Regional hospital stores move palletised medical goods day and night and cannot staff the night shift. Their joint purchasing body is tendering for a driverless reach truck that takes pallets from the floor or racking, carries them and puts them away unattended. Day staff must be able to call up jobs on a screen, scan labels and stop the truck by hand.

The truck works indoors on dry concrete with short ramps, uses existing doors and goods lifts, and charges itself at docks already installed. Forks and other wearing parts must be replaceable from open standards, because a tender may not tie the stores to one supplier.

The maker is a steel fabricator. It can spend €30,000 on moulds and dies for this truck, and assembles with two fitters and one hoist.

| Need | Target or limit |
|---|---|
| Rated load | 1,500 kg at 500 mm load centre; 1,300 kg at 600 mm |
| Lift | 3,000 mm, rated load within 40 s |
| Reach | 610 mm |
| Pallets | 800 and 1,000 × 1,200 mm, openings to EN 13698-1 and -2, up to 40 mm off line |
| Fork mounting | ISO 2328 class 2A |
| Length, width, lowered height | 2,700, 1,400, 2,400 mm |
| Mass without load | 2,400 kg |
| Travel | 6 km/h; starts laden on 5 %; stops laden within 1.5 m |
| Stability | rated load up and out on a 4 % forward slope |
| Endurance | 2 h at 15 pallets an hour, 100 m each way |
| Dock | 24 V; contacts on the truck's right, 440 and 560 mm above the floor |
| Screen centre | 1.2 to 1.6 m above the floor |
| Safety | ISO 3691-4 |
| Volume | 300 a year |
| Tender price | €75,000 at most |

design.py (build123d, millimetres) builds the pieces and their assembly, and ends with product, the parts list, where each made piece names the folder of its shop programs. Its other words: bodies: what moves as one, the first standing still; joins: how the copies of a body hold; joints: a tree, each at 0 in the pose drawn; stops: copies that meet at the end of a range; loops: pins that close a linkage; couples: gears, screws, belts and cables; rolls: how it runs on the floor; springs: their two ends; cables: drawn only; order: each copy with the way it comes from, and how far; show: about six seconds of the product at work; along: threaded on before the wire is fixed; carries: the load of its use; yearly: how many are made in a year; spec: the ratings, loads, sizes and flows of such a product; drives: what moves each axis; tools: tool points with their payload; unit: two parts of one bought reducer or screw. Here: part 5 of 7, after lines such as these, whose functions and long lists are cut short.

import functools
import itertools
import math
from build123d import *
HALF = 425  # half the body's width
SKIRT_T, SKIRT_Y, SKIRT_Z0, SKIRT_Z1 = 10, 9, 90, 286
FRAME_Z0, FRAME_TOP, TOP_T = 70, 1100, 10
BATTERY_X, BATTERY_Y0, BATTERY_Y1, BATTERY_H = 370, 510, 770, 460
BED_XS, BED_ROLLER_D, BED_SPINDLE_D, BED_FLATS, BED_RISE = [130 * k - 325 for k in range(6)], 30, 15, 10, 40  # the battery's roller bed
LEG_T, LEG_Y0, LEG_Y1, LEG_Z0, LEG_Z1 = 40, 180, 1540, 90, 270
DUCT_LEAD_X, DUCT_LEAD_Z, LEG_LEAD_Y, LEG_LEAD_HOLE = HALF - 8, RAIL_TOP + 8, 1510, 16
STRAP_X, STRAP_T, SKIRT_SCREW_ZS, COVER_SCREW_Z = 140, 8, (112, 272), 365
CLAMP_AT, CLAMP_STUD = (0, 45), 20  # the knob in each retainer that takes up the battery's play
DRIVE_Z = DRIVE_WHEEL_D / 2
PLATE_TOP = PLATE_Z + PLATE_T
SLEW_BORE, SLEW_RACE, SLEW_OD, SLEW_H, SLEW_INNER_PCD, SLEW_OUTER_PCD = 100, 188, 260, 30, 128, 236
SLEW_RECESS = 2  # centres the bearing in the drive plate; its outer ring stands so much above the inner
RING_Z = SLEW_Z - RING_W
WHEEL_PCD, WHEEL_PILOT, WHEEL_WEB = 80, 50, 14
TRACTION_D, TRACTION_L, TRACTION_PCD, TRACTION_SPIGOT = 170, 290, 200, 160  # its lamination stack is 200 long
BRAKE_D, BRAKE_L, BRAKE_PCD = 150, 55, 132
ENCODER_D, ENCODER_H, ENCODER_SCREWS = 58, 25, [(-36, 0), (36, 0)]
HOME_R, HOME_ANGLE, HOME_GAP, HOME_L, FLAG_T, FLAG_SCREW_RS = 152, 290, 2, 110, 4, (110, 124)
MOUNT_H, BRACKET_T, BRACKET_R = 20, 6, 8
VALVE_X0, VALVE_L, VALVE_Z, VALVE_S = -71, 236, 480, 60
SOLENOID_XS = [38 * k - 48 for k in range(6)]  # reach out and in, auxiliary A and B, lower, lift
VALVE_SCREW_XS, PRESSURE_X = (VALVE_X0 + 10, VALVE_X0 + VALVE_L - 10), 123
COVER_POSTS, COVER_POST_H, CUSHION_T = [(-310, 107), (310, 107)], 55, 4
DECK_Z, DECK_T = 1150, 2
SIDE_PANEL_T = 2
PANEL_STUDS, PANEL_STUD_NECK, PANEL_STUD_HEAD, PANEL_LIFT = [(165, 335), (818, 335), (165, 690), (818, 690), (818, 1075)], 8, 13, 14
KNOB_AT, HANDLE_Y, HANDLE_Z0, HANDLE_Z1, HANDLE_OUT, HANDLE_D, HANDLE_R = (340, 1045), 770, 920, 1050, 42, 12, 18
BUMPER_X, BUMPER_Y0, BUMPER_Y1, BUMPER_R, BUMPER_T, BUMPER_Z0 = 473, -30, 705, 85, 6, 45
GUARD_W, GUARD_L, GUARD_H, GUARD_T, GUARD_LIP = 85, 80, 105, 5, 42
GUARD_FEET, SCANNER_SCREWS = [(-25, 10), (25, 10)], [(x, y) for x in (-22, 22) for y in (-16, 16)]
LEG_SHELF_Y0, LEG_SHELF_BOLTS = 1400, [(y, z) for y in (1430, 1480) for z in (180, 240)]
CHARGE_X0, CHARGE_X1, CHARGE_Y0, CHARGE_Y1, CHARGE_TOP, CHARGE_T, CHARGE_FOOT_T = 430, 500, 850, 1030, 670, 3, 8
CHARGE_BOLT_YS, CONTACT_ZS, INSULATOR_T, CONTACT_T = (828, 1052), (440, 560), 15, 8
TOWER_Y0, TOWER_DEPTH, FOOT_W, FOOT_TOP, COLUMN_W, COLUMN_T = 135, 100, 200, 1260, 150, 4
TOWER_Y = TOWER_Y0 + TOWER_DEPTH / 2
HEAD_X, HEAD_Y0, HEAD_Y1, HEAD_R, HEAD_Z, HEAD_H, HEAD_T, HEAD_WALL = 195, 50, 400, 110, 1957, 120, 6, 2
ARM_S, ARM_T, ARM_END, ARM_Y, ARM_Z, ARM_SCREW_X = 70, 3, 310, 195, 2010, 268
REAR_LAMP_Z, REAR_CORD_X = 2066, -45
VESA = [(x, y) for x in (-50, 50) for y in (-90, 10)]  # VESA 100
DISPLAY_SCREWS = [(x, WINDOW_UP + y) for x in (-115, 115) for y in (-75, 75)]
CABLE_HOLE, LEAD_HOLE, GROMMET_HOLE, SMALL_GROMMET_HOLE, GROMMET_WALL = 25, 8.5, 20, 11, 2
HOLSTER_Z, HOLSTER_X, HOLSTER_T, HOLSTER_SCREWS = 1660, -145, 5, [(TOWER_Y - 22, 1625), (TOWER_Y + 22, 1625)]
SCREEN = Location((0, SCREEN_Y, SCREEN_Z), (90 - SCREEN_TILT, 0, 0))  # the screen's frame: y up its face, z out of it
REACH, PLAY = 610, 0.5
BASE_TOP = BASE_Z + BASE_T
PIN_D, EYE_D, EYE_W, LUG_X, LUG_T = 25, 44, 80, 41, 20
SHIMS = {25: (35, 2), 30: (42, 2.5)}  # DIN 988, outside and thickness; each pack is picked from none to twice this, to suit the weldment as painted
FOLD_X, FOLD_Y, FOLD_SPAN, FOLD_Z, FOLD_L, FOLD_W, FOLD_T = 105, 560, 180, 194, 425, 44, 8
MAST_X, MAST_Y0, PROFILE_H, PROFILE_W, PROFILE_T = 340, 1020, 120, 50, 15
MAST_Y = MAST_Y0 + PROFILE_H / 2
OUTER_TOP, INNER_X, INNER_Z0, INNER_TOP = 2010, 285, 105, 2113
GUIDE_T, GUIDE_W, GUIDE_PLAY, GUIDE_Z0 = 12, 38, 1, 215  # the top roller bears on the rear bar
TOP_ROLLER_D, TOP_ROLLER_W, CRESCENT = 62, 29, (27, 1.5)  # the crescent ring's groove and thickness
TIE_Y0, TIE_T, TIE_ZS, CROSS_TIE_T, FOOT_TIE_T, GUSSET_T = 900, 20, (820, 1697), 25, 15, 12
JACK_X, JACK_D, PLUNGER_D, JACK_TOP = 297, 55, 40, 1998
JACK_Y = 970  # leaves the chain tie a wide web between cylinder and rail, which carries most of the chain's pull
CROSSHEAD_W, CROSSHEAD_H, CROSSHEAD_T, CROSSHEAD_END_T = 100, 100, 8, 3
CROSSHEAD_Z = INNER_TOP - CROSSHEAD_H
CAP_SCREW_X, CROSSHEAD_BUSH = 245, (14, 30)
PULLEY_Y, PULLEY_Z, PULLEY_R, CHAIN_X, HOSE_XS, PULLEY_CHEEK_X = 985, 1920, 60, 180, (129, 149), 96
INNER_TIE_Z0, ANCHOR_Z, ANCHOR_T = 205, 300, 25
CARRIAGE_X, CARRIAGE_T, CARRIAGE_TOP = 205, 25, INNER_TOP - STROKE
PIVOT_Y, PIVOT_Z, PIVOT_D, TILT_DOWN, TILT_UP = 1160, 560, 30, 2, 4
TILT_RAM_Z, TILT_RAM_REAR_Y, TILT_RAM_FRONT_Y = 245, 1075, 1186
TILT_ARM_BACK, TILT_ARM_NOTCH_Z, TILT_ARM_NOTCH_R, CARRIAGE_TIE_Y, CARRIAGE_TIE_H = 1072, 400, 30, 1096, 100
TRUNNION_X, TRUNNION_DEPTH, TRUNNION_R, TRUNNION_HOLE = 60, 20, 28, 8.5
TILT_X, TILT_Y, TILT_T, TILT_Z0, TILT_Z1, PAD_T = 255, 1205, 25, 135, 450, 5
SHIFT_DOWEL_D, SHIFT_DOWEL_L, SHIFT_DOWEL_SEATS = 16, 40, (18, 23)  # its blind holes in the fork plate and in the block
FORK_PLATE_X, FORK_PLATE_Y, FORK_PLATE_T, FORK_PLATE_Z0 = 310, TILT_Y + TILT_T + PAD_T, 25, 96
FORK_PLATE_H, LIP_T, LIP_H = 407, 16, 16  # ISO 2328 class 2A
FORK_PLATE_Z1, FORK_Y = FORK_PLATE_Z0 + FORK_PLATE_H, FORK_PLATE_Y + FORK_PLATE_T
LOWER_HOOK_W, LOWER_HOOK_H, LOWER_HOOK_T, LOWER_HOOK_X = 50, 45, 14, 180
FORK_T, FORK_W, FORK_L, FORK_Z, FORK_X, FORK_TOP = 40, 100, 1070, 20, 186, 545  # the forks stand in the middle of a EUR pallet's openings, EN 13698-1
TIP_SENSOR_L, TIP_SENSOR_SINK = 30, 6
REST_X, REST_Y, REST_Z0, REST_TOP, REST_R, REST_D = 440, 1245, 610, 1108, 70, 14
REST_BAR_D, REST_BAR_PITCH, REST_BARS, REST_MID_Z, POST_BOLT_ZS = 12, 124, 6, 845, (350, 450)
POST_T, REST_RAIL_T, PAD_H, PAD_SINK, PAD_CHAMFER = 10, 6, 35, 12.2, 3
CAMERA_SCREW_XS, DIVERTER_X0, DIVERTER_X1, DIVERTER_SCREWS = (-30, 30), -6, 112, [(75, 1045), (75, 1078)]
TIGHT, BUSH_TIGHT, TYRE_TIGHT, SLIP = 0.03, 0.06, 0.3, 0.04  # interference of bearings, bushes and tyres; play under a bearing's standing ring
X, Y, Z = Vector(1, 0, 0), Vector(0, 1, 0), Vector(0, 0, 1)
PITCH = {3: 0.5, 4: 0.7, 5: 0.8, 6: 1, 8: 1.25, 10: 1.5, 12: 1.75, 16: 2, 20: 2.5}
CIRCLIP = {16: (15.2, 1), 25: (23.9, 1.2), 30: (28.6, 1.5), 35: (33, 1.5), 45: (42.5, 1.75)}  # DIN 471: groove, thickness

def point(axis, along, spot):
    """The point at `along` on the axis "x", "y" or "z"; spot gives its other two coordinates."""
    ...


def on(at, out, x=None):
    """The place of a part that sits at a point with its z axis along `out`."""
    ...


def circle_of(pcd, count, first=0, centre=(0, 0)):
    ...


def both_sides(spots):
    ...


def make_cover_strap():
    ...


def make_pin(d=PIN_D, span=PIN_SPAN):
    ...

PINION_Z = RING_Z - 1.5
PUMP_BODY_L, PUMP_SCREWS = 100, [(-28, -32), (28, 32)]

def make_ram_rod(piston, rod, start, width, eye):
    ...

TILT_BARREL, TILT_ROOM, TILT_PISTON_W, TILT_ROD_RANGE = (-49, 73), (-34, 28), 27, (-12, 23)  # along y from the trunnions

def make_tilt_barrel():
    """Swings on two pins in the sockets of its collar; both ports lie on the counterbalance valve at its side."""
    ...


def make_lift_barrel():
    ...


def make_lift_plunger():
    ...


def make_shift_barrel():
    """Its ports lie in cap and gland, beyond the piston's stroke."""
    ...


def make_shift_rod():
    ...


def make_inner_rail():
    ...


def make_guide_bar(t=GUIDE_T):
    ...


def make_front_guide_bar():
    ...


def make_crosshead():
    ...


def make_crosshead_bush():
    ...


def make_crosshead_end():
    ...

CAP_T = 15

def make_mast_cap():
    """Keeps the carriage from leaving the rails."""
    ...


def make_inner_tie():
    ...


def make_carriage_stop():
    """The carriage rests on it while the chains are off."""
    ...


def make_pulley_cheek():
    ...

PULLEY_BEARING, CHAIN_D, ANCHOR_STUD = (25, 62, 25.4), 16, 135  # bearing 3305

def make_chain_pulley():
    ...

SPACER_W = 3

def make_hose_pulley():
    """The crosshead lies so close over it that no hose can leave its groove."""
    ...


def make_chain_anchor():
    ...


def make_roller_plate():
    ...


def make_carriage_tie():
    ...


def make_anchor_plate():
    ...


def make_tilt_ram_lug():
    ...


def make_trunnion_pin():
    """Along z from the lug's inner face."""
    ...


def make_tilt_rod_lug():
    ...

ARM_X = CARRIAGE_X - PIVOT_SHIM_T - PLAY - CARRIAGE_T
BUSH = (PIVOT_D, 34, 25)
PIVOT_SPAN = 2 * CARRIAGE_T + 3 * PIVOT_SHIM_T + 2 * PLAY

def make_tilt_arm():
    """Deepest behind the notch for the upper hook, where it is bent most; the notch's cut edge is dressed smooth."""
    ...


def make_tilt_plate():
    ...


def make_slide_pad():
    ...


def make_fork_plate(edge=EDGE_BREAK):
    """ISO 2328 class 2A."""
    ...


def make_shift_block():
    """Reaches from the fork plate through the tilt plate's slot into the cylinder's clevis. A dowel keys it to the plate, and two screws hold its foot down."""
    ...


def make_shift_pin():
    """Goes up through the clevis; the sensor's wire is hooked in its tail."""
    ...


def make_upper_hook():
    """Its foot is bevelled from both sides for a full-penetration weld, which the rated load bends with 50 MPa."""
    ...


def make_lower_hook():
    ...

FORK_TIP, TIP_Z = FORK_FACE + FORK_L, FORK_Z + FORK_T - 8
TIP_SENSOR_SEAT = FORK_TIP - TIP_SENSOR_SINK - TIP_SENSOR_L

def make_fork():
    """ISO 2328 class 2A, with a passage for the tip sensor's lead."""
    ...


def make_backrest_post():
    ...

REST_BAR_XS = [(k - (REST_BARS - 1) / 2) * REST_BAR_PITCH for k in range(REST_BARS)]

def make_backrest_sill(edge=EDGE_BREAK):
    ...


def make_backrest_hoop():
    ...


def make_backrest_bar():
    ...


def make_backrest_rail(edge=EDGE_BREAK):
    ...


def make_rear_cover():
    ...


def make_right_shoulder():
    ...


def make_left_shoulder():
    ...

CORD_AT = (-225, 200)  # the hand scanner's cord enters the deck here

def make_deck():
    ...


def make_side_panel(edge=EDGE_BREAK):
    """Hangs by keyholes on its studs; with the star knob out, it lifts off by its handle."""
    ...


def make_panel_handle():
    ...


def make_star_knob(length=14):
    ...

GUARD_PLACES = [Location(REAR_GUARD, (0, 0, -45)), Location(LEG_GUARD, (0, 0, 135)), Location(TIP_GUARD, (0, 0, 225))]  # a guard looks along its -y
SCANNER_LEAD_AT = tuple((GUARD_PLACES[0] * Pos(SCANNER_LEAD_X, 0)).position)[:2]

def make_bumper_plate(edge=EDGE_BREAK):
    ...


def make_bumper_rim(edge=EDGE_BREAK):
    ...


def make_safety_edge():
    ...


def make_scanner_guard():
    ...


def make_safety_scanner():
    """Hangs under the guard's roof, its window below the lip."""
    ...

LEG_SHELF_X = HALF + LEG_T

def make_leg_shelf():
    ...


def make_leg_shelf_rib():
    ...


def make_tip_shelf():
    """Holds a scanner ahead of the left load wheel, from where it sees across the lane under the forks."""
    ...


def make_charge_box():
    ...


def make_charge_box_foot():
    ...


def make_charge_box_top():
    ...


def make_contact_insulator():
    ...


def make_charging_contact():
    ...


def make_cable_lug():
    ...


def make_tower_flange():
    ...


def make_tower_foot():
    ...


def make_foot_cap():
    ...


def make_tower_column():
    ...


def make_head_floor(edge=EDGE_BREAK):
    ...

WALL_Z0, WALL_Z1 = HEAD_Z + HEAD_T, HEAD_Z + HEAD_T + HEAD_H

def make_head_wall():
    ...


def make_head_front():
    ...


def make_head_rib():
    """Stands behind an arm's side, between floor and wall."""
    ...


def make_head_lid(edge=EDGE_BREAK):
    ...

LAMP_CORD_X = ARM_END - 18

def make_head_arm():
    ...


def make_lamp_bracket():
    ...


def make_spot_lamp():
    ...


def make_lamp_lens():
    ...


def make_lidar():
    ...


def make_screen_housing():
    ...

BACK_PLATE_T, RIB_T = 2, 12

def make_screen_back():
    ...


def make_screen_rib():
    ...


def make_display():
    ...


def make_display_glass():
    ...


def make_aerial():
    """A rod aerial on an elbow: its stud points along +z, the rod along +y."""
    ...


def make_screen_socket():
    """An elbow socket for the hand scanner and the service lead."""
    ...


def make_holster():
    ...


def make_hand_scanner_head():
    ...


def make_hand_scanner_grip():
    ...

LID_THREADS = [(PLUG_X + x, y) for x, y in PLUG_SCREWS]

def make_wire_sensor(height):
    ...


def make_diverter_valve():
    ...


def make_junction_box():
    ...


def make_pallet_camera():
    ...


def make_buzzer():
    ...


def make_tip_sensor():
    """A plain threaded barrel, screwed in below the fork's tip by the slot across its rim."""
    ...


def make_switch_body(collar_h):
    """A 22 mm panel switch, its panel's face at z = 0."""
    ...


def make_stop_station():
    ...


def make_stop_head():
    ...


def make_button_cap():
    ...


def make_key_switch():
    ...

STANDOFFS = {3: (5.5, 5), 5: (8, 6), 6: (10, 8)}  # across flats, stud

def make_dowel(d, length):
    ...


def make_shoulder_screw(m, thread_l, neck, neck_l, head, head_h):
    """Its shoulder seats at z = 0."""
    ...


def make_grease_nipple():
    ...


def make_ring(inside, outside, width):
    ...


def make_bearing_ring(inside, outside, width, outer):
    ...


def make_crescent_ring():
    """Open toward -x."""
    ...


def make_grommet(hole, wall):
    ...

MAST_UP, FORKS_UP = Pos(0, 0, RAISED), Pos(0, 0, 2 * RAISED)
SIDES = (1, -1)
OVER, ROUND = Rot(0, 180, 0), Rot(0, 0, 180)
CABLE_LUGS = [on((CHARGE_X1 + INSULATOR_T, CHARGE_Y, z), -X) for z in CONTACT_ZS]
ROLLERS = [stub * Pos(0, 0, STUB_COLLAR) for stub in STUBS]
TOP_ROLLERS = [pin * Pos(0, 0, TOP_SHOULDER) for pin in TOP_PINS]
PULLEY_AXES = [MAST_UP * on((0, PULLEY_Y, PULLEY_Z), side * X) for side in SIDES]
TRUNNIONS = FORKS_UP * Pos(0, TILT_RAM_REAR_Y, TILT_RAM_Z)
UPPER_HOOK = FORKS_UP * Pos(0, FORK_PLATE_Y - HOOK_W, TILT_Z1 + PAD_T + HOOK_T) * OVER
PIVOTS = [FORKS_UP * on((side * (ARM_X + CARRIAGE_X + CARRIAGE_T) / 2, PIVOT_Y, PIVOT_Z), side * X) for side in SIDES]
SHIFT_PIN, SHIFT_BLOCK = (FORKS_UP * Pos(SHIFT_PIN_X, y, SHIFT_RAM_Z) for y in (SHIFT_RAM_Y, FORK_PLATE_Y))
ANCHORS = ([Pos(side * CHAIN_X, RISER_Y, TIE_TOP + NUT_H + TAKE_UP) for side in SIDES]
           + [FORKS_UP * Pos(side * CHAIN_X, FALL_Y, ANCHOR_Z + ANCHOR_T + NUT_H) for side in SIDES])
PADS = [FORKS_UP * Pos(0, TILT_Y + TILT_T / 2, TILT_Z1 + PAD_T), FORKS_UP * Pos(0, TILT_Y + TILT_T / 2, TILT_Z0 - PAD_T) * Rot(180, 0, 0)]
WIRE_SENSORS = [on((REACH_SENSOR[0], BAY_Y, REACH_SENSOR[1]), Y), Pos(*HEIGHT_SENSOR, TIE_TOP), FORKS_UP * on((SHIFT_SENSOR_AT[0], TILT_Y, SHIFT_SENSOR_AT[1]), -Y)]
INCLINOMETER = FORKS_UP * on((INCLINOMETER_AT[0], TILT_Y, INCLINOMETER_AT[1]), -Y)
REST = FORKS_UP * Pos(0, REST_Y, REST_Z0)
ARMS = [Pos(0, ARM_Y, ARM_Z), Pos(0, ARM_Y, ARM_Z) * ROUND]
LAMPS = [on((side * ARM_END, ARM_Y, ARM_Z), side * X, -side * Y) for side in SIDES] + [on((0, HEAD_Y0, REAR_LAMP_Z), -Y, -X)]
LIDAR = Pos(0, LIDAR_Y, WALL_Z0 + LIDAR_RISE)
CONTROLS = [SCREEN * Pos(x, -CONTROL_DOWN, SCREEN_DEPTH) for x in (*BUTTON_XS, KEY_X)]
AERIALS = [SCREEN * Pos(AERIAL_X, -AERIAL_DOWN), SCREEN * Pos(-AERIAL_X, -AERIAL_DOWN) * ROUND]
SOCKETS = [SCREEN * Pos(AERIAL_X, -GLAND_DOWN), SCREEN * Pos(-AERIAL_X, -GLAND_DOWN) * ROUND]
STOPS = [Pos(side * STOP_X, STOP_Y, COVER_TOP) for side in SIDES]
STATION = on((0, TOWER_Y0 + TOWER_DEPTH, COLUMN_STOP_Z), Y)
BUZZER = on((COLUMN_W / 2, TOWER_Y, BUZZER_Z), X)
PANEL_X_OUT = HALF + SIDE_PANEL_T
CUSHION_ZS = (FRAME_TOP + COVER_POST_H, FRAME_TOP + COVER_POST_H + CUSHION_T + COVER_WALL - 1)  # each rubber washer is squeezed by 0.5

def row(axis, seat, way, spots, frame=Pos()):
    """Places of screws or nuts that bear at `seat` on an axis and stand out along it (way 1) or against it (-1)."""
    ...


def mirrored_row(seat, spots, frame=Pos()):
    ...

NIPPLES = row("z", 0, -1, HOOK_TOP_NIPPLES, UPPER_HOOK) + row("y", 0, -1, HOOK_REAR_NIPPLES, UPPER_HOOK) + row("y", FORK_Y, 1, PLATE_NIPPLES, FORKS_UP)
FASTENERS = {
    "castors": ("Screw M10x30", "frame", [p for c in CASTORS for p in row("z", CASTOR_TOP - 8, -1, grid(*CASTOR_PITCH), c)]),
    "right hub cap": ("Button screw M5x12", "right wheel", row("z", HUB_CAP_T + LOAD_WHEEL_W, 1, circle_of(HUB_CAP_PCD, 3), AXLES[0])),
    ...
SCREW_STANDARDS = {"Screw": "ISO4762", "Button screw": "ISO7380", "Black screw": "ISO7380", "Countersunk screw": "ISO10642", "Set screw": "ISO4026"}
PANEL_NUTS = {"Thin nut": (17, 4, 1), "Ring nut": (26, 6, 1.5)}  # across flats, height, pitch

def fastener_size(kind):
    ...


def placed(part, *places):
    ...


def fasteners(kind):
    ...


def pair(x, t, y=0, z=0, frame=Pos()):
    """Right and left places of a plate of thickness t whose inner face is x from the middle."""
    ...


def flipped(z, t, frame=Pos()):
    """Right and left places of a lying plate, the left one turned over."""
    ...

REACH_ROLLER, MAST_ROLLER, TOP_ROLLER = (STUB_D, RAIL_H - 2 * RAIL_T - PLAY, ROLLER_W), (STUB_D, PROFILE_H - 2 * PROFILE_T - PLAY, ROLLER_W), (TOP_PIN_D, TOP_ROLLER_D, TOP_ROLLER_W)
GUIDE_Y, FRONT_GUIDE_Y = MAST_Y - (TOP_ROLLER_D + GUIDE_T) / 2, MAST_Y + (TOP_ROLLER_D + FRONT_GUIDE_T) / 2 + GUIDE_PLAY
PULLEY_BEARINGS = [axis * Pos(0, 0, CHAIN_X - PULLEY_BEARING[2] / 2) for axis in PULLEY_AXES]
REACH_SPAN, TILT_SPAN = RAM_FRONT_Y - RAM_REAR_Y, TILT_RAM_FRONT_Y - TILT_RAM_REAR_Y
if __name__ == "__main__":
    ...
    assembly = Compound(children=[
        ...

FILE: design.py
        *placed(make_crescent_ring(), *[on((at * Pos(0, 0, TOP_ROLLER_W + 0.05)).position, at.z_axis.direction, Z) for at in TOP_ROLLERS]),  # Crescent ring
        *placed(make_lift_barrel(), *[Pos(side * JACK_X, JACK_Y, 0) for side in SIDES]),  # Lift barrel
        *placed(make_lift_plunger(), *[MAST_UP * Pos(side * JACK_X, JACK_Y, 0) for side in SIDES]),  # Lift plunger
        *placed(make_inner_rail(), MAST_UP * Pos(INNER_X, MAST_Y, 0), MAST_UP * Pos(-INNER_X, MAST_Y, 0) * ROUND),  # Inner rail
        *placed(make_guide_bar(), *[MAST_UP * Pos(side * (INNER_X + GUIDE_W / 2), GUIDE_Y, 0) for side in SIDES]),  # Guide bar
        *placed(make_front_guide_bar(), *[MAST_UP * Pos(side * (INNER_X + GUIDE_W / 2), FRONT_GUIDE_Y, 0) for side in SIDES]),  # Front guide bar
        MAST_UP * Pos(0, JACK_Y, CROSSHEAD_Z) * make_crosshead(),  # Crosshead-1
        *placed(make_crosshead_bush(), *row("z", CROSSHEAD_Z, 1, both_sides([(JACK_X, JACK_Y), (CAP_SCREW_X, JACK_Y)]), MAST_UP)),  # Crosshead bush
        *placed(make_crosshead_end(), *pair(MAST_X - CROSSHEAD_END_T, CROSSHEAD_END_T, JACK_Y, CROSSHEAD_Z, MAST_UP)),  # Crosshead end
        MAST_UP * Pos(0, MAST_Y0 - TIE_T, 0) * make_inner_tie(),  # Inner tie-1
        *placed(make_carriage_stop(), *[MAST_UP * Pos(side * 120, 0, 0) for side in SIDES]),  # Carriage stop
        *placed(make_mast_cap(), *flipped(INNER_TOP, CAP_T, MAST_UP)),  # Mast cap
        *placed(make_pulley_cheek(), *pair(PULLEY_CHEEK_X, LUG_T, frame=MAST_UP), *pair(PULLEY_CHEEK_X + LUG_T + 2 * LUG_X, LUG_T, frame=MAST_UP)),  # Pulley cheek
        *placed(make_chain_pulley(), *[axis * Pos(0, 0, CHAIN_X) for axis in PULLEY_AXES]),  # Chain pulley
        *placed(make_bearing_ring(*PULLEY_BEARING, False), *PULLEY_BEARINGS),  # Pulley bearing inner
        *placed(make_bearing_ring(*PULLEY_BEARING, True), *PULLEY_BEARINGS),  # Pulley bearing outer
        *placed(make_ring(PIN_D + 0.1, 34, SPACER_W), *[at * Pos(0, 0, z) for at in PULLEY_BEARINGS for z in (-SPACER_W, PULLEY_BEARING[2])]),  # Pulley spacer
        *placed(make_hose_pulley(), *PULLEY_AXES),  # Hose pulley
        *placed(make_chain_anchor(), *ANCHORS),  # Chain anchor
        *placed(make_bearing_ring(*MAST_ROLLER, False), *ROLLERS[4:]),  # Mast roller race
        *placed(make_bearing_ring(*MAST_ROLLER, True), *ROLLERS[4:]),  # Mast roller
        *placed(make_roller_plate(), *pair(CARRIAGE_X, CARRIAGE_T, frame=FORKS_UP)),  # Roller plate
        FORKS_UP * Pos(0, CARRIAGE_TIE_Y, 0) * make_carriage_tie(),  # Carriage tie-1
        FORKS_UP * Pos(0, 0, ANCHOR_Z) * make_anchor_plate(),  # Anchor plate-1
        *placed(make_tilt_ram_lug(), *pair(TRUNNION_X, LUG_T, TILT_RAM_REAR_Y, TILT_RAM_Z, FORKS_UP)),  # Carriage lug
        FORKS_UP * Pos(0, 0, ANCHOR_Z + ANCHOR_T) * make_diverter_valve(),  # Diverter valve-1
        FORKS_UP * Pos(0, 0, ANCHOR_Z + ANCHOR_T) * make_junction_box(),  # Junction box-1
        TRUNNIONS * make_tilt_barrel(),  # Tilt barrel-1
        TRUNNIONS * make_ram_rod(63, 30, TILT_ROOM[0] - TILT_ROD_RANGE[0], TILT_PISTON_W, TILT_SPAN),  # Tilt rod-1
        *placed(make_trunnion_pin(), *mirrored_row(TRUNNION_X, [(0, 0)], TRUNNIONS)),  # Trunnion pin
        *placed(make_pin(PIVOT_D, PIVOT_SPAN), *PIVOTS),  # Pivot pin
        *placed(make_ring(BUSH[0], BUSH[1] + BUSH_TIGHT, BUSH[2]), *[FORKS_UP * on((side * ARM_X, PIVOT_Y, PIVOT_Z), side * X) for side in SIDES]),  # Pivot bush
        *placed(make_tilt_arm(), *pair(ARM_X, CARRIAGE_T, frame=FORKS_UP)),  # Tilt arm
        FORKS_UP * Pos(0, TILT_Y, 0) * make_tilt_plate(),  # Tilt plate-1
        *placed(make_tilt_rod_lug(), *pair(LUG_X, LUG_T, TILT_RAM_FRONT_Y, TILT_RAM_Z, FORKS_UP)),  # Tilt lug
        *placed(make_slide_pad(), *PADS),  # Slide pad
        FORKS_UP * make_shift_barrel(),  # Shift barrel-1
        FORKS_UP * make_shift_rod(),  # Shift rod-1
        SHIFT_BLOCK * make_shift_block(),  # Shift block-1
        SHIFT_BLOCK * Pos(0, (SHIFT_DOWEL_SEATS[0] - SHIFT_DOWEL_SEATS[1]) / 2) * Rot(-90, 0, 0) * make_dowel(SHIFT_DOWEL_D, SHIFT_DOWEL_L),  # Shift dowel-1
        SHIFT_PIN * make_shift_pin(),  # Shift pin-1
        FORKS_UP * Pos(0, FORK_PLATE_Y, 0) * make_fork_plate(),  # Fork plate-1
        UPPER_HOOK * make_upper_hook(),  # Upper hook-1
        *placed(make_grease_nipple(), *NIPPLES),  # Grease nipple
        *placed(make_lower_hook(), *[FORKS_UP * Pos(side * LOWER_HOOK_X, FORK_PLATE_Y - LOWER_HOOK_W, TILT_Z0 - PAD_T - LOWER_HOOK_T - PLAY) for side in SIDES]),  # Lower hook
        *placed(make_fork(), *[FORKS_UP * Pos(side * FORK_X, 0, 0) for side in SIDES]),  # Fork
        *placed(make_tip_sensor(), *row("y", FORK_TIP - TIP_SENSOR_SINK, 1, both_sides([(FORK_X, TIP_Z)]), FORKS_UP)),  # Fork tip sensor
        *placed(make_backrest_post(), *pair(FORK_PLATE_X, POST_T, frame=FORKS_UP)),  # Backrest post
        REST * make_backrest_sill(),  # Backrest sill-1
        REST * make_backrest_hoop(),  # Backrest hoop-1
        *placed(make_backrest_bar(), *[REST * Pos(x, 0, 0) for x in REST_BAR_XS]),  # Backrest bar
        REST * Pos(0, 0, REST_MID_Z - REST_Z0) * make_backrest_rail(),  # Backrest rail-1
        REST * Pos(0, 0, -POST_T) * make_pallet_camera(),  # Pallet camera-1
        *placed(make_wire_sensor(48), *WIRE_SENSORS),  # Draw-wire sensor
        INCLINOMETER * make_wire_sensor(22),  # Inclinometer-1
        Pos(0, 0, SKIRT_Z0 - BUMPER_T) * make_bumper_plate(),  # Bumper plate-1
        Pos() * make_bumper_rim(),  # Bumper rim-1
        Pos() * make_safety_edge(),  # Safety edge-1
        *placed(make_scanner_guard(), *GUARD_PLACES),  # Scanner guard
        *placed(make_safety_scanner(), *GUARD_PLACES),  # Safety scanner
        Pos() * make_leg_shelf(),  # Leg shelf-1
        Pos(0, LEG_SHELF_Y0, 0) * make_leg_shelf_rib(),  # Leg shelf rib-1
        Pos() * make_tip_shelf(),  # Tip shelf-1
        Pos() * make_charge_box(),  # Charge box-1
        Pos(0, 0, LEG_Z1) * make_charge_box_foot(),  # Charge box foot-1
        Pos(0, 0, CHARGE_TOP - CHARGE_T) * make_charge_box_top(),  # Charge box top-1
        Pos(CHARGE_X1, 0, 0) * make_contact_insulator(),  # Contact insulator-1
        *placed(make_charging_contact(), *[Pos(CHARGE_X1 + INSULATOR_T, 0, z) for z in CONTACT_ZS]),  # Charging contact
        *placed(make_cable_lug(), *CABLE_LUGS),  # Cable lug
        Pos(0, 0, FRAME_TOP) * make_tower_flange(),  # Tower flange-1
        Pos(0, TOWER_Y, 0) * make_tower_foot(),  # Tower foot-1
        Pos(0, TOWER_Y, FOOT_TOP) * make_foot_cap(),  # Foot cap-1
        Pos(0, TOWER_Y, 0) * make_tower_column(),  # Tower column-1
        Pos(0, 0, HEAD_Z) * make_head_floor(),  # Head floor-1
        Pos() * make_head_wall(),  # Head wall-1
        Pos(0, HEAD_Y1 - HEAD_WALL, 0) * make_head_front(),  # Head front-1
        *placed(make_head_rib(), *[Pos(0, ARM_Y + way * (ARM_S - ARM_T) / 2, 0) * turn for turn in (Pos(), ROUND) for way in SIDES]),  # Head rib
        Pos(0, 0, WALL_Z1) * make_head_lid(),  # Head lid-1
        *placed(make_head_arm(), *ARMS),  # Head arm
        *placed(make_lamp_bracket(), *ARMS),  # Lamp bracket
        *placed(make_spot_lamp(), *LAMPS),  # Spot lamp
        *placed(make_lamp_lens(), *LAMPS),  # Lamp lens
        LIDAR * make_lidar(),  # Navigation lidar-1
        *placed(make_screen_rib(), *[Pos(side * VESA[2][0], 0, 0) for side in SIDES]),  # Screen rib
        SCREEN * make_screen_back(),  # Screen back-1
        SCREEN * make_screen_housing(),  # Screen housing-1
        SCREEN * make_display(),  # Display-1
        SCREEN * make_display_glass(),  # Display glass-1
        *placed(make_switch_body(9), *CONTROLS[:3]),  # Push button
        *placed(make_button_cap(), *CONTROLS[:3]),  # Button cap
        CONTROLS[3] * make_key_switch(),  # Key switch-1
        *placed(make_aerial(), *AERIALS),  # Aerial
        *placed(make_screen_socket(), *SOCKETS),  # Screen socket
        Pos() * make_holster(),  # Holster-1
        Pos(HOLSTER_X, TOWER_Y, HOLSTER_Z) * make_hand_scanner_head(),  # Hand scanner-1
        Pos(HOLSTER_X, TOWER_Y, HOLSTER_Z) * make_hand_scanner_grip(),  # Hand scanner grip-1
        BUZZER * make_buzzer(),  # Voice alarm-1
        STATION * make_stop_station(),  # Stop station-1
        STATION * Pos(0, 0, 55) * make_stop_head(),  # Stop station head-1
        *placed(make_switch_body(11), *STOPS),  # Stop button
        *placed(make_stop_head(), *STOPS),  # Stop button head
        *placed(make_cover_strap(), *[Pos(side * STRAP_X, SKIRT_Y + SKIRT_T, 0) for side in SIDES]),  # Cover strap
        Pos() * make_rear_cover(),  # Rear cover-1
        *placed(make_ring(6.2, 16, CUSHION_T), *[Pos(x, y, z) for z in CUSHION_ZS for x, y in COVER_POSTS]),  # Rubber washer
        Pos() * make_right_shoulder(),  # Right shoulder-1
        Pos() * make_left_shoulder(),  # Left shoulder-1
        Pos() * make_deck(),  # Deck-1
        *placed(make_grommet(GROMMET_HOLE, DECK_T), Pos(*CORD_AT, DECK_Z), *[on((side * HEAD_X, ARM_Y, ARM_Z), -side * X) for side in SIDES]),  # Grommet
        *placed(make_grommet(SMALL_GROMMET_HOLE, BUMPER_T), Pos(*SCANNER_LEAD_AT, SKIRT_Z0 - BUMPER_T), on((LEG_SHELF_X, LEG_LEAD_Y, DUCT_LEAD_Z), X)),  # Small grommet
        *placed(make_grommet(LEAD_HOLE, ARM_T), *[arm * Pos(LAMP_CORD_X, 0, ARM_S / 2 - ARM_T) for arm in ARMS]),  # Arm grommet
        on((REAR_CORD_X, HEAD_Y0 + HEAD_WALL, REAR_LAMP_Z), -Y) * make_grommet(LEAD_HOLE, HEAD_WALL),  # Head grommet-1
        *placed(make_shoulder_screw(6, 10, PANEL_STUD_NECK, SIDE_PANEL_T + 0.5, PANEL_STUD_HEAD, 3), *mirrored_row(HALF, PANEL_STUDS)),  # Panel stud
        *placed(make_side_panel(), *pair(HALF, SIDE_PANEL_T)),  # Side panel
        *placed(make_panel_handle(), Pos(PANEL_X_OUT, HANDLE_Y, 0), Pos(-PANEL_X_OUT, HANDLE_Y, 0) * ROUND),  # Panel handle
        *placed(make_star_knob(), *mirrored_row(PANEL_X_OUT, [KNOB_AT])),  # Star knob
        *fasteners("Black screw M4x10"),  # Black screw M4x10
        *fasteners("Black screw M5x12"),  # Black screw M5x12
        *fasteners("Black screw M6x12"),  # Black screw M6x12
        *fasteners("Black screw M6x20"),  # Black screw M6x20
        *fasteners("Button screw M5x12"),  # Button screw M5x12
        *fasteners("Button screw M5x20"),  # Button screw M5x20
        *fasteners("Button screw M6x12"),  # Button screw M6x12
        *fasteners("Button screw M8x20"),  # Button screw M8x20
        *fasteners("Circlip 16"),  # Circlip 16
        *fasteners("Circlip 25"),  # Circlip 25
        *fasteners("Circlip 30"),  # Circlip 30
        *fasteners("Circlip 35"),  # Circlip 35
        *fasteners("Circlip 45"),  # Circlip 45
        *fasteners("Clinch nut M4"),  # Clinch nut M4
        *fasteners("Clinch nut M5"),  # Clinch nut M5
        *fasteners("Clinch nut M6"),  # Clinch nut M6
        *fasteners("Countersunk screw M5x16"),  # Countersunk screw M5x16
        *fasteners("Countersunk screw M5x20"),  # Countersunk screw M5x20
        *fasteners("Large washer M6"),  # Large washer M6
        *fasteners("Large washer M10"),  # Large washer M10
        *fasteners("Nut M8"),  # Nut M8
        *fasteners("Nut M10"),  # Nut M10
        *fasteners("Nut M12"),  # Nut M12
        *fasteners("Nut M16"),  # Nut M16
        *fasteners("Ring nut M22"),  # Ring nut M22
        *fasteners("Screw M3x6"),  # Screw M3x6
        *fasteners("Screw M5x10"),  # Screw M5x10
        *fasteners("Screw M5x12"),  # Screw M5x12
        *fasteners("Screw M5x50"),  # Screw M5x50
        *fasteners("Screw M6x20"),  # Screw M6x20
        *fasteners("Screw M6x45"),  # Screw M6x45
        *fasteners("Screw M6x65"),  # Screw M6x65
        *fasteners("Screw M8x10"),  # Screw M8x10
        *fasteners("Screw M8x16"),  # Screw M8x16
        *fasteners("Screw M8x20"),  # Screw M8x20
        *fasteners("Screw M8x25"),  # Screw M8x25
        *fasteners("Screw M8x50"),  # Screw M8x50
        *fasteners("Screw M8x120"),  # Screw M8x120
        *fasteners("Screw M10x20"),  # Screw M10x20
        *fasteners("Screw M10x25"),  # Screw M10x25
        *fasteners("Screw M10x30"),  # Screw M10x30
        *fasteners("Screw M10x55"),  # Screw M10x55
        *fasteners("Screw M12x30"),  # Screw M12x30
        *fasteners("Screw M12x35"),  # Screw M12x35
        *fasteners("Screw M12x40"),  # Screw M12x40
        *fasteners("Screw M12x130"),  # Screw M12x130
        *fasteners("Screw M12x180"),  # Screw M12x180
        *fasteners("Screw M16x50"),  # Screw M16x50
        *fasteners("Screw M16x70"),  # Screw M16x70
        *fasteners("Set screw M8x12"),  # Set screw M8x12
        *fasteners("Set screw M8x25"),  # Set screw M8x25
        *fasteners("Set screw M8x40"),  # Set screw M8x40
        *fasteners("Shim 25"),  # Shim 25
        *fasteners("Shim 30"),  # Shim 30
        *fasteners("Standoff M3x10"),  # Standoff M3x10
        *fasteners("Standoff M5x80"),  # Standoff M5x80
        *fasteners("Standoff M5x120"),  # Standoff M5x120
        *fasteners("Standoff M6x50"),  # Standoff M6x50
        *fasteners("Standoff M6x55"),  # Standoff M6x55
        *fasteners("Standoff M6x60"),  # Standoff M6x60
        *fasteners("Thin nut M12"),  # Thin nut M12
        *fasteners("Thrust screw M16x20"),  # Thrust screw M16x20
        *fasteners("Washer M6"),  # Washer M6
        *fasteners("Washer M8"),  # Washer M8
        *fasteners("Washer M12"),  # Washer M12
    ])


# ================================================================ Product
def each(piece, *numbers):
    return [f"{piece}-{n}" for n in numbers or (1,)]


def one(*pieces):
    return [f"{piece}-1" for piece in pieces]


def two(*pieces):
    return [name for piece in pieces for name in each(piece, 1, 2)]


def fastener_names():
    counts, names = {}, {}
    for purpose, (kind, _, places) in FASTENERS.items():
        first = counts.get(kind, 0) + 1
        counts[kind] = first + len(places) - 1
        names[purpose] = each(kind, *range(first, counts[kind] + 1))
    return names


NAMES = fastener_names()


def thread(male, d, start, end, pitch=None):
    return {"male": male, "d": d, "pitch": pitch or PITCH[d], "from": list(start), "to": list(end)}


def holes(axis, d, mouth, end, spots):
    return [thread(False, d, point(axis, mouth, spot), point(axis, end, spot)) for spot in spots]


def stud(d, start, end, pitch=None):
    return [thread(True, d, (0, 0, start), (0, 0, end), pitch)]


def made(material, finish, *names):
    return {name: {"folder": name.lower().replace(" ", "_"), "material": material, "finish": finish} for name in names}


def bought(what, material, finish, grams, threads=None):
    return {"bought": what, "material": material, "finish": finish, "grams": grams, **({"threads": threads} if threads else {})}


def bearing(what, inner, outer, inner_grams, outer_grams):
    return {inner: bought(what, "bearing steel 100Cr6", "ground steel", inner_grams), outer: bought(what, "bearing steel 100Cr6", "ground steel", outer_grams)}


def fastener_entry(kind):
    family, (m, *length) = fastener_size(kind)
    if family in SCREW_STANDARDS:
        return {"bought": f"{SCREW_STANDARDS[family]} M{m}x{length[0]}", "finish": "zinc steel" if family == "Button screw" else "blackened steel"}
    if family == "Nut":
        return {"bought": f"ISO4032 M{m}"}
    if family == "Clinch nut":
        return {"bought": f"CLINCH M{m}"}
    if family == "Thrust screw":
        return bought(f"steel set screw M{m} x {length[0]}, flat point, with locking patch", "steel", "blackened steel", 26, stud(m, 0, 2 - length[0]))
    if family == "Shim":
        outside, t = SHIMS[m]
        return bought(f"pack of shim rings DIN 988 {m} x {outside}, {t} thick", "steel", "ground steel", round(0.0062 * (outside**2 - m * m) * t, 1))
    if family == "Washer":
        return {"bought": f"ISO7089 M{m}", "finish": "blackened steel"}
    if family == "Large washer":
        return bought(f"large washer ISO 7093 M{m}, {3 * m} across", "steel", "zinc steel", {6: 2.8, 10: 12}[m])
    if family == "Circlip":
        root, t = CIRCLIP[m]
        return bought(f"shaft circlip DIN 471 {m} x {t}, groove {root} x {t + 0.1:g}", "spring steel", "blackened spring steel", round(m * m / 300, 1))
    if family == "Standoff":
        top, (across, stud_length) = length[0], STANDOFFS[m]
        return bought(f"hexagon standoff M{m} x {top}, male and female", "steel", "zinc steel", round(0.0065 * across**2 * top),
                      stud(m, 0, -stud_length) + holes("z", m, top, top - min(2.5 * m, top - 2), [(0, 0)]))
    _, height, pitch = PANEL_NUTS[family]
    return bought(f"panel nut M{m} x {pitch}", "brass", "nickel", m // 3, [thread(False, m, (0, 0, 0), (0, 0, height), pitch)])


S355, S235, DC01 = "structural steel S355", "mild steel S235", "steel DC01"
BLACK, RED, DARK = "#1c1c20 paint", "#c8141e plastic", "#1c1c20 plastic"
GEARBOX = "helical and spiral-bevel wheel gearbox 22:1, oil bath, with taper roller bearings 32008 and shaft seal"
MOTOR = "induction traction motor 24 V 1.5 kW at 2150 rpm, 19 N m peak, 3050 rpm at most, with 64-pulse sensor bearing"
STEERING = "steering gearmotor 24 V 400 W, planetary gearbox 45:1, with motor encoder and two-channel absolute angle sensor"
VALVES = "valve manifold: relief 170 bar, lift, proportional lowering, and closed-centre reach (90 bar port reliefs) and auxiliary sections with a coil for each way"
CELLS_24V = "sealed lithium iron phosphate traction battery 24 V 270 Ah, with BMS protection, thermistors, current shunt, CAN and pilot contacts, in a weighted steel tray"
CONNECTOR = "two-pole battery connector pair SB 350, 350 A, with pull handle"
BED_ROLLER = "steel conveyor roller 30 x 260 on ball bearings, spindle 15 with square ends, 120 kg"
CASTOR = "sprung swivel castor, top plate 160 x 110, 125 x 50 polyurethane, 500 kg, travel 20, on two compression springs of wire 3, 8 active turns, free length 87, 4 N/mm"
SLEWING = "sealed four-point ball slewing bearing 100 x 260 x 32"
SPRING_BRAKE = "spring-applied brake 25 N m, 24 V, bore 20, 150 x 55"
REACH_RAM = "hydraulic cylinder 50/30 x 610, double-acting, eye ends for 25 mm pins, 180 bar"
LIFT_RAM = "hydraulic plunger cylinder 40 x 1500 with hose-burst valve, 180 bar"
TILT_RAM = "hydraulic cylinder 63/30 x 35, double-acting, trunnion sockets and rod eye for 25 mm pins, with counterbalance valve, 180 bar"
SHIFT_RAM = "hydraulic cylinder 40/20 x 100, double-acting, foot mounted, rod clevis for a 16 mm pin, 180 bar"
LAMP = "blue LED warning spot lamp 24 V 6 W on a knuckle"
DISPLAY = "12.1 inch touch panel 24 V 15 W with wireless client"
BUTTON, KEY_SWITCH = "one-piece 22 mm push button, 24 V, normally open", "one-piece 22 mm key switch with its key, 24 V"
STOP, STOP_BOX = "one-piece 22 mm emergency stop, two channels, 24 V", "boxed emergency stop, two channels, 24 V"
HAND_SCANNER = "hand-held barcode scanner 5 V 1 W"
PANEL_THREAD = stud(22, -0.5, -14, 1.5)

PIECES = {
    **made(S355, BLACK, "Bulkhead", "Side plate", "Front wall", "Battery floor", "Battery guide", "Top plate", "Castor shelf", "Right leg bar", "Left leg bar", "Reach rail", "Axle plate", "Load axle",
           "Frame lug", "Rail end", "Drive plate", "Reach cheek", "Reach base", "Reach back plate", "Reach lug", "Roller stub", "Outer rail", "Foot tie", "Cross tie", "Tie gusset", "Inner rail",
           "Crosshead", "Crosshead bush", "Inner tie", "Carriage stop", "Mast cap", "Pulley cheek", "Roller plate", "Carriage tie", "Anchor plate", "Carriage lug", "Tilt arm", "Tilt plate", "Tilt lug",
           "Fork plate", "Upper hook", "Lower hook", "Backrest post", "Backrest sill", "Backrest hoop", "Backrest bar", "Backrest rail",
           "Drive pillar", "Chain tie", "Hose arm bracket", "Hose arm post", "Rear hose arm", "Front hose arm"),
    **made("wear steel 450 HB", BLACK, "Guide bar", "Front guide bar"),
    **made(S235, BLACK, "Skirt", "Counterweight", "Cover strap", "Battery retainer", "Pump bracket", "Crosshead end", "Steering flag", "Electronics tray", "Head floor", "Head rib", "Holster",
           "Lead duct", "Bumper plate", "Bumper rim", "Scanner guard", "Leg shelf", "Leg shelf rib", "Tip shelf", "Charge box foot", "Tower flange", "Tower foot", "Foot cap", "Tower column", "Head arm", "Screen rib", "Panel handle"),
    **made(DC01, BLACK, "Hub cap", "Tank strap", "Charge box", "Charge box top", "Head wall", "Head front", "Head lid", "Lamp bracket", "Screen back", "Deck", "Side panel"),
    **made(S235, "blackened steel", "Mast shim"),
    **made(S355, "blackened steel", "Shift block"),
    **made("steel C45", "blackened steel", "Load wheel centre", "Drive wheel centre", "Chain pulley", "Hub spacer", "Cap ring"),
    **made("alloy steel 42CrMo4", "blackened steel", "Ring gear", "Steering pinion", "Pin", "Pivot pin", "Trunnion pin", "Top roller pin", "Shift pin"),
    **made("phosphor bronze", "phosphor bronze", "Thrust pad"),
    **made("acetal (POM)", "black plastic", "Hose pulley", "Slide pad", "Contact insulator", "Valve cleat", "Valve cleat cap", "Hose cleat", "Hose cleat cap", "Cable cleat"),
    **made("aluminium 6061-T6", "aluminium", "Controller plate"),

    **made("copper", "copper", "Charging contact"),
    **made("HDPE", "#e8e4d4 plastic", "Oil tank"),
    **made("ABS", RED, "Rear cover", "Right shoulder", "Left shoulder"),
    **made("ABS", DARK, "Screen housing"),
    **made("FR4", "green", "Distribution board"),
    "Buffer": bought("rubber buffer 30 x 30, stud M8", "rubber", "black rubber", 40, stud(8, 0, -10)),
    "Pump mount": bought("rubber buffer mount 30 x 20 M8, stud 20 mm and tapped hole", "rubber", "black rubber", 45, stud(8, 0, -20) + holes("z", 8, MOUNT_H, MOUNT_H - 10, [(0, 0)])),
    "Load tyre": bought("press-on polyurethane tyre 210 x 100 x 170 on a steel band, 2200 kg", "polyurethane", "#2a2624 plastic", 3250),
    "Drive tyre": bought("press-on polyurethane tyre 230 x 80 x 170 on a steel band, 1600 kg", "polyurethane", "#b8683c plastic", 3200),
    **bearing("ball bearing 6209-2RS, 45 x 85 x 19", "Wheel bearing inner", "Wheel bearing outer", 110, 300),
    "Axle spacer": bought("spacer ring 45 x 55 x 42", "steel", "zinc steel", 258),
    "Castor plate": bought(CASTOR, "steel", "zinc steel", 1500),
    "Castor fork": bought(CASTOR, "steel", "zinc steel", 1400),
    "Castor axle": bought(CASTOR, "steel with plain bushes", "zinc steel", 550),
    "Castor spring": bought(CASTOR, "spring steel", "blue paint", 50),
    "Castor wheel": bought(CASTOR, "polyurethane on cast iron", "#b8683c plastic", 2000),
    "Slewing outer ring": bought(SLEWING, "bearing steel", "ground steel", 5500, holes("z", 10, SLEW_H + SLEW_RECESS, SLEW_RECESS, circle_of(SLEW_OUTER_PCD, 8, 22.5))),
    "Slewing inner ring": bought(SLEWING, "bearing steel", "ground steel", 4500),
    "Gearbox housing": bought(GEARBOX, "cast iron", "dark grey paint", 14000, holes("z", 10, RING_Z, RING_Z - 14, circle_of(SLEW_INNER_PCD, 8, 22.5))),
    "Gearbox pinion": bought(GEARBOX, "case-hardened steel", "ground steel", 300),
    "Gearbox lay shaft": bought(GEARBOX, "case-hardened steel", "ground steel", 1900),
    "Gearbox output": bought(GEARBOX, "case-hardened steel", "ground steel", 3800, holes("x", 12, 0, 16, circle_of(WHEEL_PCD, 5, 0, (0, DRIVE_Z)))),
    **bearing(GEARBOX, "Hub bearing cone", "Hub bearing cup", 75, 195),
    "Hub seal": bought(GEARBOX, "rubber NBR", "black rubber", 25),
    "Traction flange": bought(MOTOR, "aluminium", "aluminium", 1600),
    "Traction stator": bought(MOTOR, "electrical steel and copper", BLACK, 16700),
    "Traction end shield": bought(MOTOR, "aluminium", "aluminium", 1700, holes("z", 6, TRACTION_L, TRACTION_L - 13, circle_of(BRAKE_PCD, 3, 90))),
    "Traction rotor": bought(MOTOR, "steel", "ground steel", 10600),
    "Brake body": bought(SPRING_BRAKE, "steel", "zinc steel", 4400, holes("z", 5, BRAKE_L, BRAKE_L - 10, ENCODER_SCREWS)),
    "Brake disc": bought(SPRING_BRAKE, "steel hub with linings", "dark grey", 350),
    "Speed encoder": bought("bearingless two-channel safety encoder 24 V 1 W, 58 x 25", "aluminium", "aluminium", 160),
    "Steering gearmotor": bought(STEERING, "aluminium and steel", "aluminium", 7500),
    "Steering shaft": bought(STEERING, "steel", "ground steel", 420, holes("z", 8, PINION_Z - PLATE_TOP + 0.5, PINION_Z - PLATE_TOP + 20, [(0, 0)])),
    "Pinion washer": bought("large washer 8.4 x 30 x 2", "steel", "zinc steel", 10),
    "Home switch": bought("inductive proximity switch M12 x 1, long barrel, 4 mm range, 24 V", "brass", "nickel", 50, stud(12, 0, HOME_L, 1)),
    "Gear pump": bought("gear pump 3.7 cm3, 170 bar, tang drive", "aluminium", "aluminium", 2200),
    "Pump motor": bought("induction pump motor 24 V 3 kW, with sensor bearing", "electrical steel and copper", BLACK, 22000, holes("z", 8, 0, 24, PUMP_SCREWS)),
    "Tank pad": bought("self-adhesive oil-proof foam pad 130 x 180 x 8", "foam", "black rubber", 30),
    "Tank bush": bought("tank bush for a 30 mm hole in a 6 mm wall, bore 26", "rubber NBR", "black rubber", 3),
    "Filler cap": bought("push-in filler breather", "PA6", "red plastic", 40),
    "Return filter": bought("push-in tank-top return filter, 10 um, with dip pipe", "aluminium", "aluminium", 350),
    "Suction pipe": bought("push-in suction pipe with strainer", "steel", "zinc steel", 180),
    "Valve block": bought(VALVES, "aluminium", "aluminium", 1500, [thread(False, 20, (x, -VALVE_S / 2, VALVE_S), (x, -VALVE_S / 2, VALVE_S - 18), 1.5) for x in SOLENOID_XS]
                          + [thread(False, 12, (PRESSURE_X, -VALVE_S, VALVE_S / 2), (PRESSURE_X, 14 - VALVE_S, VALVE_S / 2), 1.5)]),
    "Valve solenoid": bought("screw-in solenoid cartridge valve M20 x 1.5, 24 V 18 W", "steel and copper", DARK, 380, stud(20, 0, -16, 1.5)),
    "Pressure sensor": bought("pressure sensor 250 bar, 24 V, M12 x 1.5", "stainless steel", "nickel", 80, stud(12, 0, -12, 1.5)),
    "Hose arm screw": bought("shoulder screw ISO 7379 10 x 10, M8", "steel", "blackened steel", 20, stud(8, 0, -13)),
    "Hose arm washer": bought("bronze thrust washer 10.2 x 30 x 1", "bronze", "brass", 5.5),
    "Hose ring": bought("lined two-part pipe ring 48, stud M8", "steel", "zinc steel", 60, stud(8, 0, -FOLD_T)),
    "Grease nipple": bought("grease nipple DIN 71412 A, M6", "steel", "zinc steel", 3, stud(6, 0, -5.5)),
    "Diverter valve": bought("6/2 solenoid diverter valve 24 V 30 W, 250 bar", "cast iron", "zinc steel", 2200),
    "Junction box": bought("CAN input and output module 24 V 2 W, M12 sockets, IP67", "PA6", "grey plastic", 250),
    "Traction controller": bought("AC motor controller 24 V 250 A, CAN, with safe torque off and brake output", "aluminium", DARK, 1900),
    "Pump controller": bought("AC motor controller 24 V 250 A, CAN, with safe torque off and six valve outputs", "aluminium", DARK, 1900),
    "Steering controller": bought("steering controller 24 V 50 A, CAN, with safe torque off", "aluminium", DARK, 700),
    "Twin contactor": bought("twin contactor 24 V 250 A, two poles in series with a 13 W coil and a mirror contact each, with pre-charge relay", "copper and plastic", "grey plastic", 1400),
    "Charge contactor": bought("contactor 24 V 150 A, coil 13 W", "copper and plastic", "grey plastic", 450),
    "Fuse box": bought("covered fuse box with fuses of 250 A, 150 A, 50 A and 15 A, and a minus bar", "copper and plastic", "red plastic", 750),
    "Vehicle computer": bought("fanless vehicle computer 24 V 60 W, 2 CAN, 4 Ethernet", "aluminium", "aluminium", 1800),
    "Safety controller": bought("two-channel safety controller 24 V 5 W, with speed monitor and relay outputs", "plastic", "yellow plastic", 800),
    "Converter": bought("isolated converter 24 V to 24 V 300 W, with enable input", "aluminium", "aluminium", 500),
    "Inertial unit": bought("inertial unit 24 V 1 W, CAN", "aluminium", "orange paint", 90),
    "Battery tray": bought(CELLS_24V, "steel", "grey paint", 160000),
    "Battery cells": bought(CELLS_24V, "cells in a sheet steel case", "#5c5860 paint", 70000, holes("z", 6, BATTERY_H, BATTERY_H - 15, LID_THREADS)),
    "Battery socket": bought(CONNECTOR, "PC", "red plastic", 330),
    "Battery plug": bought(CONNECTOR, "PC", "red plastic", 380),
    "Bed spindle": bought(BED_ROLLER, "steel", "zinc steel", 260),
    "Bed roller": bought(BED_ROLLER, "steel", "zinc steel", 450),
    "Cable lug": bought("right-angle crimp cable lug 35 mm2, M8", "copper", "tin-plated copper", 25),
    # Reach and mast rollers come in grades 0.5 apart, and are picked to suit the rail as rolled
    **bearing("track roller bearing 35 x 109.5 x 25, sealed", "Reach roller race", "Reach roller", 120, 1450),
    **bearing("mast roller bearing 35 x 89.5 x 25, sealed", "Mast roller race", "Mast roller", 120, 880),
    **bearing("full-complement mast roller bearing 30 x 62 x 29, sealed, 40 kN dynamic, 50 kN static", "Top roller race", "Top roller", 110, 360),
    "Crescent ring": bought("radial crescent circlip 30 x 1.5, groove 27 x 1.6", "spring steel", "blackened spring steel", 2.6),
    **bearing("double-row ball bearing 3305-2RS, 25 x 62 x 25.4", "Pulley bearing inner", "Pulley bearing outer", 85, 255),
    "Pulley spacer": bought("spacer ring 25 x 34 x 3", "steel", "zinc steel", 10),
    "Pivot bush": bought("wrapped composite bush 30 x 34 x 25", "steel with bronze and PTFE lining", "tin-plated steel", 38),
    "Reach barrel": bought(REACH_RAM, "steel", BLACK, 6200),
    "Reach rod": bought(REACH_RAM, "steel, hard chromed", "chrome", 4900),
    "Lift barrel": bought(LIFT_RAM, "steel", BLACK, 13000, holes("z", 10, BASE_TOP + 0.5, BASE_TOP + 25, [(0, 0)])),
    "Lift plunger": bought(LIFT_RAM, "steel, hard chromed", "chrome", 16000, holes("z", 12, CROSSHEAD_Z, CROSSHEAD_Z - 26, [(0, 0)])),
    "Tilt barrel": bought(TILT_RAM, "steel", BLACK, 3400),
    "Tilt rod": bought(TILT_RAM, "steel, hard chromed", "chrome", 1400),
    "Shift barrel": bought(SHIFT_RAM, "steel", BLACK, 1700),
    "Shift rod": bought(SHIFT_RAM, "steel, hard chromed", "chrome", 950),
    "Shift dowel": bought("hardened dowel pin ISO 8734 16 m6 x 40", "steel", "ground steel", 62),
    "Chain anchor": bought("anchor bolt M16 for leaf chain 15.875 mm", "steel", "zinc steel", 300, stud(16, 0, -ANCHOR_STUD)),
    "Fork": bought("forged sensor fork ISO 2328 class 2A, 100 x 40 x 1070", "quenched and tempered steel", BLACK, 47000,
                   holes("z", 16, FORK_TOP - 18, FORK_PLATE_Z1, [(0, FORK_Y - LIP_T / 2)]) + [thread(False, 8, (0, FORK_TIP, TIP_Z), (0, TIP_SENSOR_SEAT, TIP_Z), 1)]),
    "Fork tip sensor": bought("photoelectric sensor M8 x 1, 24 V", "stainless steel", "nickel", 10, stud(8, 0, -TIP_SENSOR_L, 1)),
    "Pallet camera": bought("pallet-finding 3D camera 24 V 8 W, 118 x 90 x 75", "aluminium", "dark grey paint", 750, holes("z", 6, 0, -12, [(x, 0) for x in CAMERA_SCREW_XS])),
    "Draw-wire sensor": bought("two-channel draw-wire encoder 24 V 1 W, CANopen Safety", "aluminium", "aluminium", 300),
    "Inclinometer": bought("inclinometer 24 V, CAN", "aluminium", "aluminium", 120),
    "Safety edge": bought("pressure-sensitive safety edge 45 x 27, two channels", "rubber EPDM", "#26262a rubber", 2200),
    "Safety scanner": bought("safety laser scanner 24 V 4 W, 270 degrees", "aluminium", DARK, 450, holes("z", 5, GUARD_H - GUARD_T, GUARD_H - GUARD_T - 10, SCANNER_SCREWS)),
    "Navigation lidar": bought("navigation lidar 24 V 10 W, 102 x 78, IP67", "aluminium", "dark grey paint", 1000),
    "Spot lamp": bought(LAMP, "aluminium", BLACK, 220, stud(8, 0, -14)),
    "Lamp lens": bought(LAMP, "PC", "#27408a plastic", 8),
    "Display": bought(DISPLAY, "aluminium", DARK, 2000, holes("z", 4, BACK_PLATE_T, 14, DISPLAY_SCREWS)),
    "Display glass": bought(DISPLAY, "glass", "#5f8fd0 plastic", 250),
    "Push button": bought(BUTTON, "PA6", DARK, 35, PANEL_THREAD),
    "Button cap": bought(BUTTON, "PA6", "#70787a plastic", 3),
    "Key switch": bought(KEY_SWITCH, "zinc", "chrome", 70, PANEL_THREAD),
    "Stop button": bought(STOP, "PA6", DARK, 42, PANEL_THREAD),
    "Stop button head": bought(STOP, "PA6", "red plastic", 14),
    "Stop station": bought(STOP_BOX, "PC", "yellow plastic", 130),
    "Stop station head": bought(STOP_BOX, "PA6", "red plastic", 14),
    "Aerial": bought("wireless rod aerial 2.4 and 5 GHz on an elbow, stud M8", "PC", DARK, 35, stud(8, 0, 12)),
    "Screen socket": bought("elbow panel socket M12, 8 poles, keyed", "brass", DARK, 30, stud(12, 0, 12, 1)),
    "Hand scanner": bought(HAND_SCANNER, "ABS", "#d8976a plastic", 160),
    "Hand scanner grip": bought(HAND_SCANNER, "ABS", "#d84a34 plastic", 60),
    "Voice alarm": bought("voice alarm 24 V 5 W", "ABS", DARK, 90),
    "Rubber washer": bought("rubber washer 6.2 x 16 x 4", "rubber EPDM", "black rubber", 1),
    "Grommet": bought("cable grommet for a 20 mm hole in 2 mm sheet", "rubber EPDM", "black rubber", 1),
    "Small grommet": bought("cable grommet for an 11 mm hole in 6 mm plate", "rubber EPDM", "black rubber", 1),
    "Arm grommet": bought("cable grommet for an 8.5 mm hole in 3 mm sheet", "rubber EPDM", "black rubber", 0.5),
    "Head grommet": bought("cable grommet for an 8.5 mm hole in 2 mm sheet", "rubber EPDM", "black rubber", 0.5),
    "Panel stud": bought("low-head shoulder screw 8 x 2.5, M6", "steel", "blackened steel", 6, stud(6, 0, -10)),
    "Star knob": bought("star knob 50, stud M8", "PA6", DARK, 35, stud(8, 0, -14)),
    "Clamp knob": bought("star knob 50, stud M8 x 20 with locking patch", "PA6", DARK, 38, stud(8, 0, -CLAMP_STUD)),
    **{kind: fastener_entry(kind) for kind, _, _ in FASTENERS.values()},
}

# Each roller: its ring, its place, the body that carries it, the joint that turns it and the track it runs on
ROLLER_SET = ([(f"Reach roller-{k + 1}", ROLLERS[k], "reach", "reach", f"Reach rail-{k // 2 + 1}") for k in range(4)]
              + [(f"Mast roller-{k + 1}", ROLLERS[4 + k], "inner mast", "mast", f"Outer rail-{k + 1}") for k in range(2)]
              + [(f"Mast roller-{k + 3}", ROLLERS[6 + k], "carriage", "lift", f"Inner rail-{k // 2 + 1}") for k in range(4)]
              + [(f"Top roller-{k + 1}", TOP_ROLLERS[k], "reach", "mast", f"Guide bar-{k + 1}") for k in range(2)])
HANDS = {1: "right", 2: "left"}
BED = range(1, len(BED_XS) + 1)


def body_of(copy):
    return copy.lower().replace("-", " ")


BODIES = {
    "frame": one("Bulkhead"),
    "steer": one("Slewing inner ring", "Ring gear", "Steering flag", "Gearbox housing", "Hub seal") + two("Hub bearing cup"),
    "drive wheel": one("Gearbox output", "Drive wheel centre", "Drive tyre") + two("Hub bearing cone"),
    "lay shaft": one("Gearbox lay shaft"),
    "traction rotor": one("Traction rotor", "Gearbox pinion", "Brake disc"),
    "steering pinion": one("Steering shaft", "Steering pinion", "Pinion washer"),
    **{f"{hand} wheel": [f"{p}-{k}" for p in ("Load wheel centre", "Load tyre", "Hub spacer", "Cap ring", "Hub cap")] + each("Wheel bearing outer", 2 * k - 1, 2 * k) for k, hand in HANDS.items()},
    **{f"{hand} castor": each("Castor fork", k) + each("Castor spring", 2 * k - 1, 2 * k) for k, hand in HANDS.items()},
    **{f"{hand} castor axle": each("Castor axle", k) for k, hand in HANDS.items()},
    **{f"{hand} castor wheel": each("Castor wheel", k) for k, hand in HANDS.items()},
    "reach": (one("Reach base", "Reach back plate", "Foot tie", "Cross tie", "Chain tie")
              + two("Reach cheek", "Reach lug", "Outer rail", "Tie gusset", "Top roller pin", "Top roller race", "Crescent ring", "Lift barrel", "Chain anchor", "Hose cleat", "Hose cleat cap", "Cable cleat", "Hose arm post")
              + each("Thrust pad", 1, 2, 3, 4, 11, 12) + each("Roller stub", 1, 2, 3, 4) + each("Reach roller race", 1, 2, 3, 4) + each("Mast shim", 1, 2, 3, 4) + ["Pin-2", "Draw-wire sensor-2", "Hose arm screw-3", "Hose arm washer-3", "Hose ring-5"]),
    "rear hose arm": ["Rear hose arm-1", "Hose arm screw-2", "Hose arm washer-2"] + each("Hose ring", 1, 2),
    "front hose arm": ["Front hose arm-1"] + each("Hose ring", 3, 4),
    **{f"bed roller {k}": each("Bed roller", k) for k in BED},
    "inner mast": (one("Crosshead", "Inner tie") + two("Inner rail", "Crosshead end", "Carriage stop", "Mast cap", "Lift plunger", "Mast roller race", "Pulley bearing inner")
                   + two("Guide bar", "Front guide bar") + each("Crosshead bush", 1, 2, 3, 4) + each("Pulley cheek", 1, 2, 3, 4) + each("Pulley spacer", 1, 2, 3, 4) + each("Roller stub", 5, 6) + each("Thrust pad", 5, 6) + each("Pin", 4, 5)),
    **{f"{hand} chain pulley": [f"Chain pulley-{k}", f"Pulley bearing outer-{k}"] for k, hand in HANDS.items()},
    **{f"{hand} hose pulley": each("Hose pulley", k) for k, hand in HANDS.items()},
    "carriage": (one("Carriage tie", "Anchor plate", "Diverter valve", "Junction box") + two("Roller plate", "Carriage lug", "Pivot pin", "Trunnion pin") + each("Roller stub", 7, 8, 9, 10) + each("Mast roller race", 3, 4, 5, 6)
                 + each("Thrust pad", 7, 8, 9, 10) + each("Chain anchor", 3, 4)),
    "tilt frame": one("Tilt plate", "Shift barrel", "Inclinometer") + two("Tilt arm", "Tilt lug", "Pivot bush", "Slide pad") + ["Pin-3", "Draw-wire sensor-3"],
    "reach barrel": one("Reach barrel"),
    "reach rod": one("Reach rod"),
    "tilt barrel": one("Tilt barrel"),
    "tilt rod": one("Tilt rod"),
    "shift rod": one("Shift rod"),
    "forks": (one("Fork plate", "Upper hook", "Shift block", "Shift dowel", "Shift pin", "Backrest sill", "Backrest hoop", "Backrest rail", "Pallet camera") + two("Lower hook", "Fork", "Fork tip sensor", "Backrest post")
              + each("Backrest bar", *range(1, REST_BARS + 1)) + each("Grease nipple", *range(1, len(NIPPLES) + 1))),
    **{body_of(ring): [ring] for ring, *_ in ROLLER_SET},
}
for purpose, (_, body, _) in FASTENERS.items():
    BODIES[body] += NAMES[purpose]


def joined(how, piece, *others):
    return [[piece, other, how] for other in others]


BARS, RIBS, TANK_BUSHES, TANK_FITTINGS = each("Backrest bar", *range(1, REST_BARS + 1)), each("Head rib", 1, 2, 3, 4), each("Tank bush", 1, 2, 3), one("Filler cap", "Return filter", "Suction pipe")
CLINCHED = {"charge box nuts": "Charge box-1", "right bracket nuts": "Lamp bracket-1", "left bracket nuts": "Lamp bracket-2", "screen back nuts": "Screen back-1"}
CLIPPED = {"axle clips": two("Load axle"), "reach roller clips": each("Roller stub", 1, 2, 3, 4), "foot roller clips": each("Roller stub", 5, 6), "carriage roller clips": each("Roller stub", 7, 8, 9, 10),
           "reach rear clips": each("Pin", 1, 1), "reach front clips": each("Pin", 2, 2), "tilt front clips": each("Pin", 3, 3),
           "pulley clips": each("Pin", 4, 4, 5, 5), "pivot clips": each("Pivot pin", 1, 1, 2, 2), "shift pin clip": one("Shift pin")}
JOINS = [
    # MAG fillet welds
    *joined("weld", "Bulkhead-1", *two("Side plate", "Castor shelf", "Reach rail", "Frame lug"), "Battery floor-1", "Top plate-1", "Hose arm bracket-1"),
    *[j for k in HANDS for j in joined("weld", f"Castor shelf-{k}", *each("Drive pillar", 2 * k - 1, 2 * k))],
    *joined("weld", "Battery floor-1", *two("Battery guide"), "Front wall-1"),
    *[j for k in HANDS for j in joined("weld", f"Side plate-{k}", "Skirt-1", "Front wall-1", "Battery floor-1", "Top plate-1", f"Castor shelf-{k}", f"Reach rail-{k}", f"{HANDS[k].title()} leg bar-1")],
    *[j for k in HANDS for j in joined("weld", f"Reach rail-{k}", f"{HANDS[k].title()} leg bar-1", f"Axle plate-{k}", f"Lead duct-{k}") + joined("weld", f"Axle plate-{k}", f"Load axle-{k}")],
    *joined("weld", "Reach base-1", *two("Reach cheek", "Reach lug", "Hose arm post")),
    *[j for k in HANDS for j in joined("weld", f"Reach cheek-{k}", "Reach back plate-1", *each("Roller stub", 2 * k - 1, 2 * k))],
    *[j for k in HANDS for j in joined("weld", f"Outer rail-{k}", "Foot tie-1", "Cross tie-1", "Chain tie-1", f"Tie gusset-{k}")],
    *joined("weld", "Chain tie-1", *two("Tie gusset")),
